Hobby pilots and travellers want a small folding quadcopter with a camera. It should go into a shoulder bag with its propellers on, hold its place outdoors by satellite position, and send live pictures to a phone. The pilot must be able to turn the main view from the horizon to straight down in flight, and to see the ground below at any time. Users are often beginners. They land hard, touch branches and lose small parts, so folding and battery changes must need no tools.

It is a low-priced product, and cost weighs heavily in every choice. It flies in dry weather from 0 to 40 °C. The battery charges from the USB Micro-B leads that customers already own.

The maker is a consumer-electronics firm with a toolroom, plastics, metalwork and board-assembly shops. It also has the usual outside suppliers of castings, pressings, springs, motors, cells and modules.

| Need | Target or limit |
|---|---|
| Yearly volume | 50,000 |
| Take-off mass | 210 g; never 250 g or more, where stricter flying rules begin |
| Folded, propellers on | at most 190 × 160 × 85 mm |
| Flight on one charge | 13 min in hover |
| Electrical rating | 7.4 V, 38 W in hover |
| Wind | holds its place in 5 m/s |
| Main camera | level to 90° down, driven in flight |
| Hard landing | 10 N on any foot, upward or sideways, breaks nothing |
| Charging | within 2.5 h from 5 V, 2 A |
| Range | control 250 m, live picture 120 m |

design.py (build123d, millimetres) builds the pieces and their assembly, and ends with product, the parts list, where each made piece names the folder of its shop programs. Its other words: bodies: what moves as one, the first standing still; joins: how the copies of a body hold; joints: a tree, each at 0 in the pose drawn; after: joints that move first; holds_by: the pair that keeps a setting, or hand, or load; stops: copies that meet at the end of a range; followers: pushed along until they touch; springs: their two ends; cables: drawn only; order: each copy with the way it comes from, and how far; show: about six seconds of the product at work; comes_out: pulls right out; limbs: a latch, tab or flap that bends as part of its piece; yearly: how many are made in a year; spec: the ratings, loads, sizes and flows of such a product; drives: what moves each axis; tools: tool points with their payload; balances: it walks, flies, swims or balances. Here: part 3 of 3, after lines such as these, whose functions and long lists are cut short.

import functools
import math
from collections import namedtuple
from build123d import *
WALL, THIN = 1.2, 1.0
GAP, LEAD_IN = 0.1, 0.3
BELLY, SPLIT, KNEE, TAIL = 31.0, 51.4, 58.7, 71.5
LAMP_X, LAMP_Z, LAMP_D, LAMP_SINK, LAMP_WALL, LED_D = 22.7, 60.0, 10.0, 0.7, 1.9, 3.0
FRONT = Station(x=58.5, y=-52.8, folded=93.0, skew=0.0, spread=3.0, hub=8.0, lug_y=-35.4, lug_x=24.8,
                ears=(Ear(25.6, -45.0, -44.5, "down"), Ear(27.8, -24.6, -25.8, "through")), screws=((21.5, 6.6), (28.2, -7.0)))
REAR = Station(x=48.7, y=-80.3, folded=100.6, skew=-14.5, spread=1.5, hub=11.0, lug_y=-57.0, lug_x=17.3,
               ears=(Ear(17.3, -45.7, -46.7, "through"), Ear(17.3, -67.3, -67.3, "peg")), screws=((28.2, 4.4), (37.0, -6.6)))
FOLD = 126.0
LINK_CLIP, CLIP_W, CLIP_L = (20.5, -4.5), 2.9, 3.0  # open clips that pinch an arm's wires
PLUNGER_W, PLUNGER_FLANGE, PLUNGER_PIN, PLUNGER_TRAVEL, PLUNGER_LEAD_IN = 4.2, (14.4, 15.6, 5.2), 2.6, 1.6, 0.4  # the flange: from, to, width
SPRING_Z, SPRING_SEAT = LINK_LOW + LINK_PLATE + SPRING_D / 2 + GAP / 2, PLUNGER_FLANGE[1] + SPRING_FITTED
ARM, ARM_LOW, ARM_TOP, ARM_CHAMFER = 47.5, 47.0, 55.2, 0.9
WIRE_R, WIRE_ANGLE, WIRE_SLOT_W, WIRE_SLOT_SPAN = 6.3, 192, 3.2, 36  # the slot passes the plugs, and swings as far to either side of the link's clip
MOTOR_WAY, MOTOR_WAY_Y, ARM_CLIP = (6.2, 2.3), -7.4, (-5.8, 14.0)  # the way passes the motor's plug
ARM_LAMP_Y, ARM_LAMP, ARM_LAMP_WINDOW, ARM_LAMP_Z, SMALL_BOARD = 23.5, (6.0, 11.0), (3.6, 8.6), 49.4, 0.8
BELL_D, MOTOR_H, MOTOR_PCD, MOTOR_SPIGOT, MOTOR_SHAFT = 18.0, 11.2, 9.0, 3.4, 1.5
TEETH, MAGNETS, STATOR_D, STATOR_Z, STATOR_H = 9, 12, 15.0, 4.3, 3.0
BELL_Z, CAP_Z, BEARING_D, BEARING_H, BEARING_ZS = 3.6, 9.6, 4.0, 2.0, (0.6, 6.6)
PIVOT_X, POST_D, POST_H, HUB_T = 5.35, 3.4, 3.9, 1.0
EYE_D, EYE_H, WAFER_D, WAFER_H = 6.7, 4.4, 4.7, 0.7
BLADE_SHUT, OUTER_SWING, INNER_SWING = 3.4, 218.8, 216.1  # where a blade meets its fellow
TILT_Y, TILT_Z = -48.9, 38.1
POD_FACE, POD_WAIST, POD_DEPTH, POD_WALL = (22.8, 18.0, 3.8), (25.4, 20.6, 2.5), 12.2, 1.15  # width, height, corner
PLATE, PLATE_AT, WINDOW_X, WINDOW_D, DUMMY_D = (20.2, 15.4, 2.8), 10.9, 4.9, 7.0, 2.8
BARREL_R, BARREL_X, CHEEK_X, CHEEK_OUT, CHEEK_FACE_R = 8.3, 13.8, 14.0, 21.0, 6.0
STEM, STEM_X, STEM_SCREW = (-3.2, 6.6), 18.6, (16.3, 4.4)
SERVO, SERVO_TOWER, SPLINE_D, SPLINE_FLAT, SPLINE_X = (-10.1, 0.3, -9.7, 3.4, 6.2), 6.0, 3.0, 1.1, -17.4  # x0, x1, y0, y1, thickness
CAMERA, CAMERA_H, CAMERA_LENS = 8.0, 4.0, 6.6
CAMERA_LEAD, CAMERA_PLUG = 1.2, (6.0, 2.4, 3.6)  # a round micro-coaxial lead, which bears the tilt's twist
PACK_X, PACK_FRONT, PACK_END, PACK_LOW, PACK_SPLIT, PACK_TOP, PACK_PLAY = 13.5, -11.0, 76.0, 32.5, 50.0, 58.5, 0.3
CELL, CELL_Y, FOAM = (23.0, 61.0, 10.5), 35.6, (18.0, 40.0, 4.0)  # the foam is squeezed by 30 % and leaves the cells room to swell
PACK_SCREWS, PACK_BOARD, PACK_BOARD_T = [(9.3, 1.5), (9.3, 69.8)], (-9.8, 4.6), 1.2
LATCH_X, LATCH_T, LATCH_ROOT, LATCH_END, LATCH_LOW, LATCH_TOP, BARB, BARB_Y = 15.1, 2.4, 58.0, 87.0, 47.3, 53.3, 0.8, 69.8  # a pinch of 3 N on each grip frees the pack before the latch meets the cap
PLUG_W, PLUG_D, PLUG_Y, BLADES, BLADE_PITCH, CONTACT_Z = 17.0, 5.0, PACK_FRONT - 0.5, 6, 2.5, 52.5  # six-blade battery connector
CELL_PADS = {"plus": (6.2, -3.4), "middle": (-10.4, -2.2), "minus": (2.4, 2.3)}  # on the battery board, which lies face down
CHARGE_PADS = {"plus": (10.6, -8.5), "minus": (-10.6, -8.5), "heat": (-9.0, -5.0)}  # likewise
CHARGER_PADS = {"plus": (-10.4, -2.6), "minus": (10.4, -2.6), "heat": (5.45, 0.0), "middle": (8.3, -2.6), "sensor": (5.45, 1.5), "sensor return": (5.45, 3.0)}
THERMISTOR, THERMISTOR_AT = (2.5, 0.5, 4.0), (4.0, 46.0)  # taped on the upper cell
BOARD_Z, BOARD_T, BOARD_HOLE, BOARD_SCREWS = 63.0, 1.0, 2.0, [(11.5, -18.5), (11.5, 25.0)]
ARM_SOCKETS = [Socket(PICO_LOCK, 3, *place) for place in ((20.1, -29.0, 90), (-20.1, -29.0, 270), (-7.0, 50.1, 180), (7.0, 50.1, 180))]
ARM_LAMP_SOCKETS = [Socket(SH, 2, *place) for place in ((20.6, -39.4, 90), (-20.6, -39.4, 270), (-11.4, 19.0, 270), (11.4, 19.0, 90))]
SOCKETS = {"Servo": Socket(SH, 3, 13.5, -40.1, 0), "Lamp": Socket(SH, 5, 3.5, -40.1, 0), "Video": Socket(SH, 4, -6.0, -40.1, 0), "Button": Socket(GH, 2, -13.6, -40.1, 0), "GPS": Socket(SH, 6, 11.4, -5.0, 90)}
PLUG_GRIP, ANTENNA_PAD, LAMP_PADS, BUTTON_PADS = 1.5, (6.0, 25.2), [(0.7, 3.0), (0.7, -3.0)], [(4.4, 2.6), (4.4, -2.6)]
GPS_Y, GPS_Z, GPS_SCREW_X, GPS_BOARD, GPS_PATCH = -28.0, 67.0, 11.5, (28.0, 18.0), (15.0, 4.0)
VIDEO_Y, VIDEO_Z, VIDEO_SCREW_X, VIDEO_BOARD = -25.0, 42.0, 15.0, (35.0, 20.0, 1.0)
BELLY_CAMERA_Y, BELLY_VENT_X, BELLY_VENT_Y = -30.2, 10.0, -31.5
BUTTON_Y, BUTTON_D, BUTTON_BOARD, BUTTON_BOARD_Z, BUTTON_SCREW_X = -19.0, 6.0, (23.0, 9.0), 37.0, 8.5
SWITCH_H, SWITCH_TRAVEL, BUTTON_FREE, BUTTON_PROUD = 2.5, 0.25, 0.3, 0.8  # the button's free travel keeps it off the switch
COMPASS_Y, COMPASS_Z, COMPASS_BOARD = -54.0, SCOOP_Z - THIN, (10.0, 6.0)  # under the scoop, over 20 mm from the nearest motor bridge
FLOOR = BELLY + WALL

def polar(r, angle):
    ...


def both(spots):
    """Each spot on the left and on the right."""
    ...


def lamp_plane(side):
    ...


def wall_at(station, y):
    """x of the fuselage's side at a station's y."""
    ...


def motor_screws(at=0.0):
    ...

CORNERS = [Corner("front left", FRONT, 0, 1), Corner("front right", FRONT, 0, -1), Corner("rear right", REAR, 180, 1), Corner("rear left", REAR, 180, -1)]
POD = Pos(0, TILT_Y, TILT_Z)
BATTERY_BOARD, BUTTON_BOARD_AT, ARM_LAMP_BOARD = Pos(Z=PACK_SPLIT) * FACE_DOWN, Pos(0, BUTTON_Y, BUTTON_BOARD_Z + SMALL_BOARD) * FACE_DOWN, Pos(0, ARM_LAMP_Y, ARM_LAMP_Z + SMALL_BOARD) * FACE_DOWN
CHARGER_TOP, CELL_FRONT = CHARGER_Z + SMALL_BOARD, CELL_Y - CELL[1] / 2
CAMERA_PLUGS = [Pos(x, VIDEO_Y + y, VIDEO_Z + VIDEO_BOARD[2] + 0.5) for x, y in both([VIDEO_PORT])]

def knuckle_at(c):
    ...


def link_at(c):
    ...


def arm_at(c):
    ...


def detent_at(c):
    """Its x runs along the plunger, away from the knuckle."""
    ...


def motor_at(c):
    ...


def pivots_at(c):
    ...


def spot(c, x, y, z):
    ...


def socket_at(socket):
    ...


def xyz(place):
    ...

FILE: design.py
def nth(name, c, each=1):
    """The copies of a piece that belong to one corner."""
    return [f"{name}-{CORNERS.index(c) * each + k + 1}" for k in range(each)]


def nth_handed(name, c, each=1):
    return [f"{name} {'A' if c.hand > 0 else 'B'}-{CORNERS.index(c) // 2 * each + k + 1}" for k in range(each)]


def link_copy(c, cover=""):
    end, side = c.name.split()
    return f"{end.capitalize()} link{cover} {side}-1"


def copies(name, count):
    return [f"{name}-{k + 1}" for k in range(count)]


def moulded(name, material="ABS", finish="#aab1b9 plastic", **more):
    return {name: {"folder": name.lower().replace(" ", "_"), "material": material, "finish": finish, **more}}


def tapped(spots, low, high):
    return [{"male": False, "d": 1.6, "pitch": 0.35, "from": [x, y, low], "to": [x, y, high]} for x, y in spots]


def motor_of(c):
    return [*nth("Motor base", c), *nth("Motor stator", c), *nth("Motor winding", c), *nth("Motor bearing", c, 2)]


def bell_of(c):
    return [*nth("Motor bell", c), *nth("Motor magnets", c)]


def corner_bodies(c):
    outer, inner = nth_handed("Blade", c, 2)
    return {f"{c.name} arm": [*nth_handed("Arm", c), *nth_handed("Arm cover", c), *nth_handed("Leg", c), *nth("Foot", c), *nth("Arm lens", c), *nth("Arm lamp board", c),
                              *nth("Cover screw", c, 2), *nth("Leg screw", c, 2), *motor_of(c), *nth("Motor screw", c, 3)],
            f"{c.name} rotor": [*bell_of(c), *nth("Hub", c), *nth("Blade screw", c, 2)], f"{c.name} outer blade": [outer], f"{c.name} inner blade": [inner], f"{c.name} plunger": nth("Plunger", c)}


def blade_swings(c):
    return {"outer": [-BLADE_SHUT, c.station.hub + OUTER_SWING], "inner": [c.station.hub - INNER_SWING, BLADE_SHUT]}


def detent_pair(c):
    return [*nth("Plunger", c), *nth_handed("Arm cover", c)]


def along_detent(c, x):
    return xyz(detent_at(c) * Pos(x, 0, SPRING_Z))


def detent_way(c):
    return [round(v, 4) for v in Plane(detent_at(c)).x_dir]


def corner_joints(c):
    clockwise = [0, 0, -c.hand]
    return [{"name": f"{c.name} fold", "type": "hinge", "on": "fuselage", "moves": f"{c.name} arm", "at": xyz(knuckle_at(c) * Pos(Z=SPLIT)), "axis": clockwise, "range": [0, FOLD],
             "holds_by": detent_pair(c)},
            {"name": f"{c.name} detent", "type": "slide", "on": "fuselage", "moves": f"{c.name} plunger", "at": along_detent(c, PLUNGER_FLANGE[0]), "axis": detent_way(c), "range": [0, PLUNGER_TRAVEL]},
            {"name": f"{c.name} rotor", "type": "hinge", "on": f"{c.name} arm", "moves": f"{c.name} rotor", "at": xyz(motor_at(c) * Pos(Z=STATOR_Z)), "axis": clockwise, "after": {f"{c.name} fold": FOLD}},
            *({"name": f"{c.name} {which} blade", "type": "hinge", "on": f"{c.name} rotor", "moves": f"{c.name} {which} blade", "at": xyz(place * Pos(Z=EYE_H / 2)), "axis": [0, 0, c.hand],
               "range": swing, "after": {f"{c.name} fold": FOLD}, "holds_by": "load"}  # it swings freely, and the spin holds it out
              for (which, swing), place in zip(blade_swings(c).items(), pivots_at(c)))]


def latch(name, side):
    xs = sorted((side * (LATCH_X - 0.5), side * (LATCH_X + LATCH_T + BARB + 0.5)))
    return {"name": name, "of": "Battery tray-1", "box": [[xs[0], LATCH_ROOT + 0.5, LATCH_LOW - 0.5], [xs[1], LATCH_END + 0.5, LATCH_TOP + 0.5]],
            "at": [side * (LATCH_X + LATCH_T / 2), LATCH_ROOT + 0.5, (LATCH_LOW + LATCH_TOP) / 2], "axis": [0, 0, side], "range": [0, LATCH_ANGLE]}


def put(names, way=None, travel=15):
    return {"put": list(names), **({"from": way, "travel": travel} if way else {})}


def corner_steps(c):
    """An arm is built with its motor and lamp, whose plugs pass the cup's floor and the eye's slot. It is hung in its link, and the link is screwed into the hull."""
    return [{"group": f"{c.name} limb", "steps": [
        put(nth_handed("Arm", c)), put([*motor_of(c), *bell_of(c)], UP), put(nth("Motor screw", c, 3), DOWN),
        {"group": f"{c.name} cover", "steps": [put(nth_handed("Arm cover", c)), put(nth("Arm lens", c), UP), put(nth("Arm lamp board", c), UP)]},
        put([f"@{c.name} cover"], DOWN), put(nth("Cover screw", c, 2), DOWN), put(nth_handed("Leg", c), DOWN), put(nth("Leg screw", c, 2), DOWN, 55), put(nth("Foot", c), DOWN),
        {"group": f"{c.name} plunger", "steps": [put(nth("Plunger", c)), put(nth("Detent spring", c), detent_way(c))]},
        {"group": f"{c.name} lower cheek", "steps": [put([link_copy(c, " cover")]), put([f"@{c.name} plunger"], UP)]},
        put([link_copy(c)], UP, 25), put([f"@{c.name} lower cheek"], DOWN), put(nth("Link screw", c, 2), DOWN), put(nth("Knuckle screw", c), UP, 20)]},
        put([f"@{c.name} limb"], UP, 70), put(nth("Lug screw", c, 2), UP, 25)]


def propeller_steps(c):
    outer, inner = nth_handed("Blade", c, 2)
    return [put(nth("Hub", c), UP), put([inner], UP), put([outer], UP), put(nth("Blade screw", c, 2), UP)]


UP, DOWN, AHEAD, ASTERN = [0, 0, 1], [0, 0, -1], [0, -1, 0], [0, 1, 0]
LATCH_ANGLE = 5.2
LANDING = 10  # newtons on one foot, at a landing of 1 m/s
SCREW, MOTOR, SERVO_UNIT, SWITCH = "TAPPING 1.7x5", "brushless outrunner motor 1503, 2000 rpm/V, 7.4 V 22 W", "micro servo 1.7 g, 5 V, 25 N mm", "tact switch 4.2 x 3.2 x 2.5, 1.6 N"
SMOKE, BLACK = "#48484a plastic", "black plastic"
CONNECTORS = [*((name, k + 1, socket) for name, sockets in (("Arm", ARM_SOCKETS), ("Arm lamp", ARM_LAMP_SOCKETS)) for k, socket in enumerate(sockets)),
              *((name, 1, socket) for name, socket in SOCKETS.items())]
ROTORS = [f"{c.name} rotor" for c in CORNERS]
BLADES_OUT = {f"{c.name} {which} blade": c.station.hub + swing for c in CORNERS for which, swing in (("outer", 90), ("inner", -90))}

def lead(d, colour, *corners):
    """A wire through corners of (body, place), which are rounded to a little over three diameters; a corner with a third entry, its direction."""
    points = [Vector(corner[1]) for corner in corners]
    through = []
    for k, (body, _, *heading) in enumerate(corners):
        before, after = ((points[min(max(j, 1), len(points) - 1)] - points[min(max(j, 1), len(points) - 1) - 1]).normalized() for j in (k, k + 1))
        reach = 0 if heading else BEND * d * math.tan(math.radians(before.get_angle(after)) / 2)
        passes = [(points[k] - before * reach, before), (points[k] + after * reach, after)] if reach > GAP else [(points[k], heading[0] if heading else after)]
        through += [[body, [round(v, 2) for v in at], [round(v, 3) for v in way]] for at, way in passes]
    return {"d": d, "finish": f"{colour} plastic", "through": through}


def on(body, *places):
    return [(body, place) for place in places]


def pin_at(socket, offset, out=0.0):
    """Where a wire leaves a plug, offset from its middle; out: further along the wire."""
    return (socket_at(socket) * Pos(offset, socket.series.mouth - PLUG_GRIP - out, socket.series.height / 2)).position


def pins(socket):
    return [(k - (socket.ways - 1) / 2) * socket.series.pitch for k in range(socket.ways)]

def arm_lead(c, d, colour, start, side, lift, end):
    """From start it runs through the arm's clip, rises through the eye's slot, crosses under the top cheek to the link's clip, and passes the shell's notch to end.

    side and lift: its place in the bundle. The slot lies as far from the link's clip with the arm open as with it folded, so the fold feeds no wire in or out.
    """
    station, arm_way, fork_way = c.station, arm_at(c), link_at(c) * Rot(Z=-c.hand * c.station.skew)
    at = lambda frame, *place: (frame * spot(c, *place)).position
    x, y = polar(WIRE_R - 0.3 + 0.4 * side - lift, WIRE_ANGLE + 10 * side)
    low, high, wall = WIRE_LOW + lift, WIRE_HIGH + lift, wall_at(station, station.lug_y)
    in_arm = [*start, *((ARM_CLIP[0] - side + along / 30, ARM_CLIP[1] + along, low) for along in (3, -3)), (x, y + 5.5, high - 2 * BEND), (x, y, high - 2 * BEND)]
    in_link = [at(arm_way, x, y, high), *(at(fork_way, LINK_CLIP[0] + along, LINK_CLIP[1] - side, high) for along in (-3, 2)), at(Rot(Z=c.turn), wall + 2.5, station.lug_y + side, high)]
    return lead(d, colour, *on(f"{c.name} arm", *(at(arm_way, *place) for place in in_arm)), *on("fuselage", *in_link, *end))


def arm_leads(c):
    """Three phases from the motor's coils to the arm plug, and two wires from the lamp board to the arm lamp plug."""
    station, motor, lamp = c.station, ARM_SOCKETS[CORNERS.index(c)], ARM_LAMP_SOCKETS[CORNERS.index(c)]
    way_y, riser = ARM + MOTOR_WAY_Y, wall_at(c.station, c.station.lug_y) - 4.2
    at = lambda *place: (Rot(Z=c.turn) * spot(c, *place)).position
    wires = []
    for side, colour in zip((-1, 0, 1), ("red", "black", "white")):
        start, y = [(-side, way_y + 0.5, ARM_TOP + 3.2), (-side, way_y, ARM_TOP + 1.5), (-side, way_y, WIRE_LOW - 0.6), (-4.3 - side, 31, WIRE_LOW)], station.lug_y + side
        if station is FRONT:
            end = [at(riser, y, WIRE_HIGH), *into(motor, 1.5 * side * c.hand, 3.3)]
        else:
            end = [at(riser, y, WIRE_HIGH), at(riser, y, WIRE_HIGH + 5.6), at(riser - 3.3, y - 2, BOARD_Z + 2), *into(motor, -1.5 * side * c.hand, 4.4 - side)]
        wires.append(arm_lead(c, 1.0, colour, start, side, 0, end))
    for (x, y), pin, colour in zip(LAMP_PADS, pins(lamp), ("red", "black")):
        start = [(-c.hand * x, ARM_LAMP_Y + y, z) for z in (ARM_LAMP_Z + SMALL_BOARD, WIRE_LOW + LAMP_LIFT)]
        end = [at(riser + 0.8, station.lug_y + pin, WIRE_HIGH + LAMP_LIFT)]
        if station is REAR:  # ahead between the tunnel and the main board
            end += [at(riser + 0.8, station.lug_y + pin, BOARD_Z - 2), at(riser + 0.8, station.lug_y + pin + 3.6, BOARD_Z - 1.5), at(13.6 + pin, -49, BOARD_Z - 1.5), at(13.6 + pin, -41, BOARD_Z - 1.5), at(17, -30 + pin, BOARD_Z - 1.5 + pin)]
        wires.append(arm_lead(c, 0.5, colour, start, pin, LAMP_LIFT, [*end, *into(lamp, pin, 1.7)]))
    return wires


def pod_lead(d, colour, start, y, z, *rest):
    """Laid along the tilt axis in the split trunnion and up the open stem of the left cheek; its plug passes the deck's window."""
    at = lambda *place: (POD * Pos(*place)).position
    return lead(d, colour, *on("pod", *(at(*place) for place in start), at(BARREL_X - 3, y, z)), *on("fuselage", at(STEM_X - 1.9, y, z), at(STEM_X - 1.9, y, SPLIT + 4.5 - TILT_Z), *rest))


def into(socket, pin, out=3.8):
    return pin_at(socket, pin, out), pin_at(socket, pin)


def from_below(socket, pin, rise=4.6):
    return pin_at(socket, pin, 3.8) - Vector(0, 0, rise), *into(socket, pin)


def fuselage_leads():
    servo, lamps, video, button, gps = SOCKETS.values()
    board_top, video_top, video_front, loop_z = BOARD_Z + BOARD_T, VIDEO_Z + VIDEO_BOARD[2], VIDEO_Y - VIDEO_BOARD[1] / 2, GPS_Z + 2
    fixed = lambda d, colour, *places: lead(d, colour, *on("fuselage", *places))
    led_leg = lambda side, x, out: (lamp_plane(side).location * Pos(x, 0, -LAMP_WALL - 5 - out)).position
    key = [(BUTTON_BOARD_AT * Pos(x, y)).position for x, y in BUTTON_PADS]
    pod_port, belly_port = ([(place * Pos(Z=CAMERA_PLUG[2] + rise)).position for rise in (8.8, 0)] for place in CAMERA_PLUGS)
    return [
        *(pod_lead(0.5, colour, [(SERVO[1], -3.5, 0.6 * pin + 1.5), (3, -3.5, 0.6 * pin + 1.5), (7.5, 0.5 * pin - 1.0, 1.0)], 0.5 * pin - 1.0, 1.0, *into(servo, pin, 4)) for pin, colour in zip(pins(servo), COLOURS)),
        pod_lead(CAMERA_LEAD, "black", [(WINDOW_X, CAMERA_H - PLATE_AT, -0.5), (WINDOW_X, 0.6, -0.5)], 0.6, -0.5, *pod_port),
        fixed(CAMERA_LEAD, "black", (0, BELLY_CAMERA_Y, FLOOR + CAMERA_H), (0, BELLY_CAMERA_Y, VIDEO_Z - 1.9), (-20, BELLY_CAMERA_Y, VIDEO_Z - 1.9), (-20, BELLY_CAMERA_Y, belly_port[0].Z), *belly_port),
        *(fixed(0.5, colour, (pin - 4, video_front + 2, video_top), (pin - 4, video_front + 2, BOARD_Z - 2.2), *from_below(video, pin)) for pin, colour in zip(pins(video), COLOURS)),
        *(fixed(0.8, colour, pad, pad + Vector(0, 0, 2.7), (pin - 19.5, pad.Y, pad.Z + 2.7), (pin - 19.5, -24, BOARD_Z - 2.2), *from_below(button, pin, 5.3)) for pad, pin, colour in zip(key[::-1], pins(button), COLOURS)),
        *(fixed(0.5, colour, led_leg(side, x, 0), led_leg(side, x, 2), pin_at(lamps, pin, 5.5) - Vector(0, 0, 3), *into(lamps, pin, 2.5))
          for (side, x, colour), pin in zip(((-1, 1.25, "red"), (-1, -1.25, "black"), (1, 1.25, "black"), (1, -1.25, "red")), pins(lamps))),
        *(fixed(0.5, colour, (pin - 8, GPS_Y + GPS_BOARD[1] / 2, GPS_Z + 0.4), (pin - 8, -15, GPS_Z + 0.4), (0.6 * pin - 8, -10, loop_z), (0.6 * pin - 8, GPS_LOOP - 0.6 * pin, loop_z),
                (1 - 0.6 * pin, GPS_LOOP - 0.6 * pin, loop_z), (1 - 0.6 * pin, -12.5 + 0.6 * pin, loop_z), (19.5, -12.5 + 0.6 * pin, GPS_Z + 1.2), *into(gps, pin, 4)) for pin, colour in zip(pins(gps), COLOURS)),
        *(fixed(0.5, colour, (0.6 * k - 2.4, COMPASS_Y + COMPASS_BOARD[1] / 2, COMPASS_Z - 0.4), (0.6 * k - 2.4, GPS_Y - GPS_BOARD[1] / 2, GPS_Z + 0.4)) for k, colour in enumerate(COLOURS[:4])),
        fixed(0.5, "white", (*ANTENNA_PAD, board_top), (*ANTENNA_PAD, board_top + 5), (ANTENNA_PAD[0], ANTENNA_PAD[1] - 26, board_top + 6)),
        fixed(0.8, "grey", (12, VIDEO_Y + 8, video_top), (12, VIDEO_Y + 8, video_top + 3), (19, VIDEO_Y + 10, video_top + 3), (19, VIDEO_Y + 28, video_top + 3)),
    ]


def pack_leads():
    pack = lambda d, colour, *places: lead(d, colour, *on("battery", *places))
    under = lambda x, y: (BATTERY_BOARD * Pos(x, y, PACK_BOARD_T)).position
    plus, middle, minus = (under(*at) for at in CELL_PADS.values())
    charger = {name: Vector(x, y, CHARGER_TOP) for name, (x, y) in CHARGER_PADS.items()}
    rise, (x, z), y = Vector(0, 0, 3), THERMISTOR_AT, CELL_FRONT - THERMISTOR[1] / 2
    return [
        pack(1.6, "red", (plus.X, CELL_FRONT, 43.2), (plus.X, plus.Y, 43.2), plus),
        pack(1.6, "black", (minus.X, CELL_FRONT - 0.6, 45), minus),
        pack(1.6, "blue", (1, CELL_FRONT - 0.8, 41.5), (1, CELL_FRONT - 0.8, 46.5)),
        pack(0.5, "white", (1.8, CELL_FRONT - 0.9, 46), (1.8, middle.Y, 46), (middle.X, middle.Y, 46), middle),
        pack(0.5, "white", (1.8, CELL_FRONT - 0.9, 42.2), (1.8, 1, 42.2), charger["middle"] + rise, charger["middle"]),
        *(pack(d, colour, charger[name], charger[name] + rise, under(*at) - rise, under(*at)) for (name, at), d, colour in zip(CHARGE_PADS.items(), (0.8, 0.8, 0.5), ("red", "black", "yellow"))),
        *(pack(0.4, "yellow", (x + way, y, z - THERMISTOR[2] / 2), (x + way, y, z - 3.5), charger[name] + rise / 2, charger[name]) for name, way in (("sensor", 0.4), ("sensor return", -0.4))),
    ]


# Supply: two cells in series, 7.4 V, through 22 AWG leads, the battery board's 25 A fuse and protection and the 15 A blade connector to the main board's switch; 4 to 5 A in hover, 12.5 A at most.
# Charging: 5 V, 1.7 A from the pack's USB socket to the charger board, which steps it up to 8.4 V, 0.9 A, feeds it in ahead of the protection, and balances the cells by a wire to their middle.
# The middle doesn't leave the pack. A thermistor on the cells is read by the charger, and in flight by the controller.
# Rails: 7.4 V to the four motor bridges; 5 V, 2 A from the step-down converter to the servo, the video module and the lamps; 3.3 V, 0.6 A to the controllers, watchdog, sensors, receiver and GPS.
# Motors: each has its own bridge, three 26 AWG phase wires and its arm plug; position is sensed on the same wires, and there is no brake. It takes 1.5 A in hover.
# The bridge's controller holds it to 3 A by a shunt and stops a blocked rotor; a 5 A fuse in each bridge backs it up.
# Watchdog: a retriggerable timer, set to 0.1 s by a resistor and a capacitor. Its output goes straight to the enable pins of the four bridges' drivers, and holds them on only while the flight loop pulses it.
# An arm's phase wires are pinched in a clip on each side of the knuckle, and wedge the lamp wires against its floor. Half way through the fold they bow by 4 mm under the top cheek.
# Lamps: two wires from each arm's lamp board to its arm lamp plug, and two from each nose lamp to the lamp plug, switched together. Its fifth way is empty, and keeps it out of the video socket.
# Tilt servo: three wires through the left trunnion to the servo plug, with the controller's pulse. Cameras: a round lead each, to its plug on the video module, which has the video plug.
# GPS: six wires, 110 mm long and laid in a loop, to the GPS plug, and four on to the compass. The inertial sensor, barometer and receiver are on the main board; the receiver and the video module have a wire antenna each.
# Power key: two 30 AWG wires to the button plug. A press closes the main switch; after a long press the controller stops the motors and lets it open. Pulling the battery is the pilot's only hard stop.
WIRE_LOW, WIRE_HIGH, LAMP_LIFT = ARM_TOP - WALL - 1, ARM_TOP + 0.8, 0.75  # the phase wires' heights in the arm and in the link, and the lamp wires' above them
GPS_LOOP = 19.0  # the y of the GPS lead's turn
BEND, COLOURS = 3.2, ("black", "red", "white", "yellow", "blue", "green")
CABLES = [*(wire for c in CORNERS for wire in arm_leads(c)), *fuselage_leads(), *pack_leads()]

product = {
    "name": "Folding GPS camera quadcopter",
    "yearly": 50000,
    "pieces": {
        **{name: piece for kind in ("Hull", "Top shell", "Nose", "Front link left", "Front link right", "Rear link right", "Rear link left", "Front link cover left", "Front link cover right",
                                    "Rear link cover right", "Rear link cover left", "Arm A", "Arm B", "Arm cover A", "Arm cover B", "Leg A", "Leg B", "Pod front", "Pod back", "Cheek left",
                                    "Cheek right", "Battery tunnel", "Battery tray", "Battery lid", "Battery cap", "Power button") for name, piece in moulded(kind).items()},
        **moulded("Foot", "TPE", "#a2a9b1 rubber"),
        **moulded("Lamp lens", "PC", "clear"),
        **moulded("Arm lens", "PC", "clear"),
        **moulded("Plunger", "acetal (POM)", "white plastic"),
        "Detent spring": {"folder": "detent_spring", "material": "spring steel", "finish": "steel"},
        **moulded("Hub", "PA6-GF30", BLACK),
        **moulded("Blade A", "PA6", SMOKE),
        **moulded("Blade B", "PA6", SMOKE),
        **moulded("Faceplate", "acrylic", BLACK),
        **moulded("Dummy lens", "acrylic", "#c8466e plastic"),  # an ornament, with no camera behind it
        **{name: {"folder": name.lower().replace(" ", "_"), "material": "FR4", "finish": "green plastic"} for name in ("Main board", "Battery board", "Charger board", "Button board", "Arm lamp board")},
        **{f"{name} screw": {"bought": SCREW} for name in ("Nose", "Link", "Cover", "Leg", "Cheek", "Tunnel", "Board", "GPS", "Video", "Button", "Charger")},
        "Battery screw": {"bought": "TAPPING 1.7x6"},
        **{f"{name} screw": {"bought": "TAPPING 1.7x7"} for name in ("Lug", "Knuckle")},
        **{f"{name} screw": {"bought": "TAPPING 1.7x12"} for name in ("Ear", "Shell")},
        **{f"{name} screw": {"bought": "TAPPING 1.4x5"} for name in ("Pod", "Servo")},
        "Motor screw": {"bought": "ISO7045 M1.6x3"},  # with a locking patch
        "Blade screw": {"bought": "wafer head screw M1.6x7, cross recess, with locking patch", "material": "steel", "finish": "nickel", "grams": 0.2,
                        "threads": [{"male": True, "d": 1.6, "pitch": 0.35, "from": [0, 0, 0], "to": [0, 0, -7]}]},
        "Motor base": {"bought": MOTOR, "material": "aluminium", "finish": "aluminium", "grams": 1.0, "threads": tapped(motor_screws(), 0, 2.4)},
        "Motor stator": {"bought": MOTOR, "material": "steel", "finish": "blackened steel", "grams": 1.7},
        "Motor winding": {"bought": MOTOR, "material": "copper", "finish": "copper", "grams": 1.8},
        "Motor bearing": {"bought": MOTOR, "material": "steel", "finish": "steel", "grams": 0.15},
        "Motor bell": {"bought": MOTOR, "material": "steel", "finish": "chrome", "grams": 1.9, "threads": tapped(both([(PIVOT_X, 0)]), MOTOR_H, CAP_Z - 0.8)},
        "Motor magnets": {"bought": MOTOR, "material": "neodymium", "finish": "nickel", "grams": 0.9},
        "Servo case": {"bought": SERVO_UNIT, "finish": BLACK, "grams": 1.6},
        "Servo output": {"bought": SERVO_UNIT, "material": "acetal", "finish": "white plastic", "grams": 0.1},
        "Camera": {"bought": "camera module 1080p, 8 x 8, with a round 1.2 mm micro-coaxial lead", "finish": "#2c2c2e plastic", "grams": 0.5},
        "Camera plug": {"bought": "14-way micro-coaxial plug, top entry, two rows at 0.5 mm", "finish": BLACK, "grams": 0.05},
        "Nose lamp": {"bought": "LED 3", "finish": "clear"},
        "GPS module": {"bought": "GPS module with 15 mm patch antenna and a port for the compass, 3.3 V 45 mA", "finish": "#d9b58c plastic", "grams": 4.5},
        "Compass module": {"bought": "compass module QMC5883L, 10 x 6, 3.3 V 1 mA", "finish": "green plastic", "grams": 0.15},
        "USB socket": {"bought": "USB Micro-B receptacle, 5 V 1.8 A", "material": "steel", "finish": "nickel", "grams": 0.25},
        "Thermistor": {"bought": "film thermistor NTC 100k, with leads", "finish": "#c88a2a plastic", "grams": 0.03},
        "Foam pad": {"bought": "self-adhesive foam pad 40 x 18 x 4", "material": "foam", "finish": "black rubber", "grams": 0.15},
        "Shield foil": {"bought": "self-adhesive copper foil 18 x 18", "material": "copper", "finish": "copper", "grams": 0.2},
        "Video module": {"bought": "5 GHz Wi-Fi video module for two cameras, 5 V 1.2 W", "finish": "#1e3c78 plastic", "grams": 3},
        "Cell": {"bought": "lithium polymer pouch cell 3.7 V 1300 mAh 25C", "finish": "aluminium", "grams": 25},
        "Battery plug": {"bought": "battery blade plug, 6 pins at 2.5 mm, 15 A", "finish": BLACK, "grams": 1.2},
        "Battery socket": {"bought": "battery blade socket, 6 pins at 2.5 mm, 15 A", "finish": BLACK, "grams": 0.8},
        "Watchdog": {"bought": "retriggerable timer 74LVC1G123, VSSOP-8, 3.3 V", "finish": BLACK, "grams": 0.01},
        **{f"{name} {half}": {"bought": f"{socket.ways}-way {half}, {socket.series.name}", "finish": "#eee8d8 plastic", "grams": 0.1}
           for name, socket in {"Arm": ARM_SOCKETS[0], "Arm lamp": ARM_LAMP_SOCKETS[0], **SOCKETS}.items() for half in ("socket", "plug")},
        "Switch body": {"bought": SWITCH, "finish": "steel", "grams": 0.05},
        "Switch stem": {"bought": SWITCH, "finish": BLACK, "grams": 0.01},
    },
    "bodies": {
        "fuselage": ["Hull-1"],
        **{name: members for c in CORNERS for name, members in corner_bodies(c).items()},
        "pod": ["Pod front-1", "Pod back-1", "Faceplate-1", "Dummy lens-1", "Camera-1", "Servo case-1", *copies("Pod screw", 2)],
        "battery": ["Battery tray-1", "Battery lid-1", "Battery cap-1", "Battery board-1", "Battery socket-1", *copies("Cell", 2), "Foam pad-1", *copies("Battery screw", 4),
                    "Charger board-1", "USB socket-1", *copies("Charger screw", 2), "Thermistor-1"],
        "button": ["Power button-1"],
        "switch": ["Switch stem-1"],
    },
    "joins": [
        *([f"{name}-{k}", "Nose-1", "glue"] for name in ("Lamp lens", "Nose lamp") for k in (1, 2)),
        *([*nth("Foot", c), *nth_handed("Leg", c), "glue"] for c in CORNERS),
        ["Faceplate-1", "Pod front-1", "glue"], ["Dummy lens-1", "Faceplate-1", "glue"], ["Camera-1", "Faceplate-1", "glue"], ["Camera-2", "Hull-1", "glue"],
        ["Shield foil-1", "GPS module-1", "glue"], ["Foam pad-1", "Battery lid-1", "glue"],  # self-adhesive
        ["Battery plug-1", "Main board-1", "solder"], ["Watchdog-1", "Main board-1", "solder"], ["Battery socket-1", "Battery board-1", "solder"], ["Switch body-1", "Button board-1", "solder"], ["USB socket-1", "Charger board-1", "solder"],
        *([f"{name} socket-{k}", "Main board-1", "solder"] for name, k, _ in CONNECTORS),
        *([f"{name} plug-{k}", f"{name} socket-{k}", "press"] for name, k, _ in CONNECTORS),  # held by the connector's own lock, and unplugged by hand
        *([plug, "Video module-1", "press"] for plug in copies("Camera plug", 2)),  # likewise
        ["Cell-1", "Battery tray-1", "glue"], ["Cell-2", "Cell-1", "glue"], ["Thermistor-1", "Cell-2", "glue"], ["Compass module-1", "Top shell-1", "glue"], ["Servo case-1", "Pod front-1", "glue"],  # double-sided tape
    ],
    "joints": [
        *(joint for c in CORNERS for joint in corner_joints(c)),
        {"name": "camera tilt", "type": "hinge", "on": "fuselage", "moves": "pod", "at": [0, TILT_Y, TILT_Z], "axis": [1, 0, 0], "range": [0, 90]},
        {"name": "battery", "type": "slide", "on": "fuselage", "moves": "battery", "at": [0, CELL_Y, CONTACT_Z], "axis": ASTERN, "range": [0, PACK_END - PACK_FRONT], "comes_out": True,
         "after": {"left latch": LATCH_ANGLE, "right latch": LATCH_ANGLE}, "holds_by": ["Battery tray-1", "Hull-1"]},
        {"name": "power button", "type": "slide", "on": "fuselage", "moves": "button", "at": [0, BUTTON_Y, FLOOR], "axis": UP, "range": [0, BUTTON_FREE + SWITCH_TRAVEL]},
        {"name": "switch", "type": "slide", "on": "fuselage", "moves": "switch", "at": [0, BUTTON_Y, BUTTON_BOARD_Z - SWITCH_H], "axis": UP, "range": [0, SWITCH_TRAVEL]},
    ],
    "stops": [
        *({"joint": f"{c.name} fold", "at": angle, "between": [*nth_handed("Arm", c), link_copy(c)]} for c in CORNERS for angle in (0, FOLD)),
        *({"joint": f"{c.name} {which} blade", "at": angle, "between": nth_handed("Blade", c, 2)} for c in CORNERS for which, swing in blade_swings(c).items() for angle in swing),
        *({"joint": f"{c.name} detent", "at": at, "between": pair} for c in CORNERS for at, pair in ((0, detent_pair(c)), (PLUNGER_TRAVEL, [*nth("Plunger", c), link_copy(c, " cover")]))),
        {"joint": "battery", "at": 0, "between": ["Battery cap-1", "Hull-1"]},
        {"joint": "power button", "at": 0, "between": ["Power button-1", "Hull-1"]},
        {"joint": "power button", "at": BUTTON_FREE + SWITCH_TRAVEL, "between": ["Power button-1", "Switch stem-1"]},
        {"joint": "switch", "at": SWITCH_TRAVEL, "between": ["Switch stem-1", "Switch body-1"]},
    ],
    "limbs": [latch("left latch", 1), latch("right latch", -1)],
    "springs": [{"copy": nth("Detent spring", c)[0], "from": ["fuselage", along_detent(c, SPRING_SEAT)], "to": [f"{c.name} plunger", along_detent(c, PLUNGER_FLANGE[1])]} for c in CORNERS],
    "followers": [
        *({"joint": f"{c.name} detent", "between": detent_pair(c), "toward": -1} for c in CORNERS),
        {"joint": "switch", "between": ["Switch stem-1", "Power button-1"], "toward": -1},
    ],
    "drives": [
        *({"joint": f"{c.name} rotor", "by": [*nth("Motor stator", c), *nth("Motor magnets", c)], "rated": 0.008, "peak": 0.013, "speed": 56000} for c in CORNERS),  # 1.2 N of thrust each at the peak; 0.006 N m and 6,500 rpm in hover
        {"joint": "camera tilt", "by": ["Servo output-1", "Servo case-1"], "rated": 0.01, "peak": 0.025, "speed": 60},
    ],
    "tools": [{"on": "Camera-1", "at": [WINDOW_X, TILT_Y - POD_DEPTH, TILT_Z], "payload_kg": 0}],
    "balances": True,  # it flies
    "cables": CABLES,
    "order": [
        put(["Hull-1"]), put(["Camera-2"], UP, 30), put(["Power button-1"], UP, 30),
        {"group": "button board", "steps": [put(["Button board-1"]), put(["Switch body-1", "Switch stem-1"], DOWN)]},
        put(["@button board"], UP, 30), put(copies("Button screw", 2), UP, 30), put(["Video module-1"], UP, 30), put(copies("Video screw", 2), UP, 30), put(["Camera plug-2"], UP),
        {"group": "camera pod", "steps": [
            put(["Pod front-1"]), put(["Faceplate-1"], AHEAD), put(["Dummy lens-1"], AHEAD), put(["Camera-1"], ASTERN), put(["Servo case-1", "Servo output-1"], ASTERN),
            put(["Pod back-1"], ASTERN), put(copies("Pod screw", 2), ASTERN), put(["Cheek right-1"], [-1, 0, 0]), put(["Servo screw-1"], [-1, 0, 0]), put(["Cheek left-1"], [1, 0, 0])]},
        put(["@camera pod"], DOWN, 25), put(copies("Cheek screw", 2), UP), put(["Camera plug-1"], UP),
        {"group": "nose", "steps": [put(["Nose-1"]), *(put([f"{name}-{k}"], [way * side, -way, 0], 10) for k, side in ((1, 1), (2, -1)) for name, way in (("Nose lamp", -1), ("Lamp lens", 1)))]},
        put(["@nose"], AHEAD), put(copies("Nose screw", 2), ASTERN, 10),
        *(step for c in CORNERS for step in corner_steps(c)), put(copies("Ear screw", 2), UP, 20),
        put(["Battery tunnel-1"], UP, 30), put(copies("Tunnel screw", 4), UP, 30),
        {"group": "main board", "steps": [put(["Main board-1"]), put(["Battery plug-1"], DOWN), put(["Watchdog-1"], UP), put([f"{name} socket-{k}" for name, k, _ in CONNECTORS], UP)]},
        put(["@main board"], UP, 20), put(copies("Board screw", 4), UP),
        {"group": "top shell", "steps": [put(["Top shell-1"]), put(["GPS module-1"], DOWN, 25), put(copies("GPS screw", 2), DOWN, 25), put(["Shield foil-1"], DOWN, 25), put(["Compass module-1"], DOWN, 25)]},
        *(put([f"{name} plug-{k}"], xyz(Rot(Z=socket.turn) * Pos(Y=-1)), 6) for name, k, socket in CONNECTORS),  # the GPS plug is last, with the top shell lying beside the hull
        put(["@top shell"], UP, 30), put(copies("Shell screw", 4), DOWN, 35),
        *(step for c in CORNERS for step in propeller_steps(c)),
        {"group": "battery", "steps": [
            {"group": "charger board", "steps": [put(["Charger board-1"]), put(["USB socket-1"], UP)]},
            put(["Battery tray-1"]), put(["@charger board"], UP, 20), put(copies("Charger screw", 2), UP, 20), put(["Cell-1"], UP, 25), put(["Cell-2"], UP, 25), put(["Thermistor-1"], UP),
            {"group": "battery board", "steps": [put(["Battery board-1"]), put(["Battery socket-1"], UP)]},
            {"group": "battery lid", "steps": [put(["Battery lid-1"]), put(["Foam pad-1"], DOWN)]},
            put(["@battery board"], UP), put(["@battery lid"], UP), put(["Battery cap-1"], ASTERN), put(copies("Battery screw", 4), UP)]},
        put(["@battery"], ASTERN, 95),
    ],
    "show": [
        {"move": {f"{c.name} fold": FOLD for c in CORNERS}, "seconds": 1.5},
        {"move": BLADES_OUT, "seconds": 0.6},
        {"light": True, "seconds": 0.3},
        {"move": {**dict.fromkeys(ROTORS, 1440), "camera tilt": 90}, "seconds": 2, "steady": True},
        {"move": {**dict.fromkeys(ROTORS, 2880), "camera tilt": 20}, "seconds": 2, "steady": True},
    ],
    "spec": {"grams": 210, "size": [None, None, 74], "volts": 7.4, "watts": 38, "run_hours": 0.22,
             "loads": [{"on": foot, "newtons": LANDING, "way": way} for foot, way in (("Foot-1", UP), ("Foot-1", [1, 0, 0]), ("Foot-4", UP))]},
}
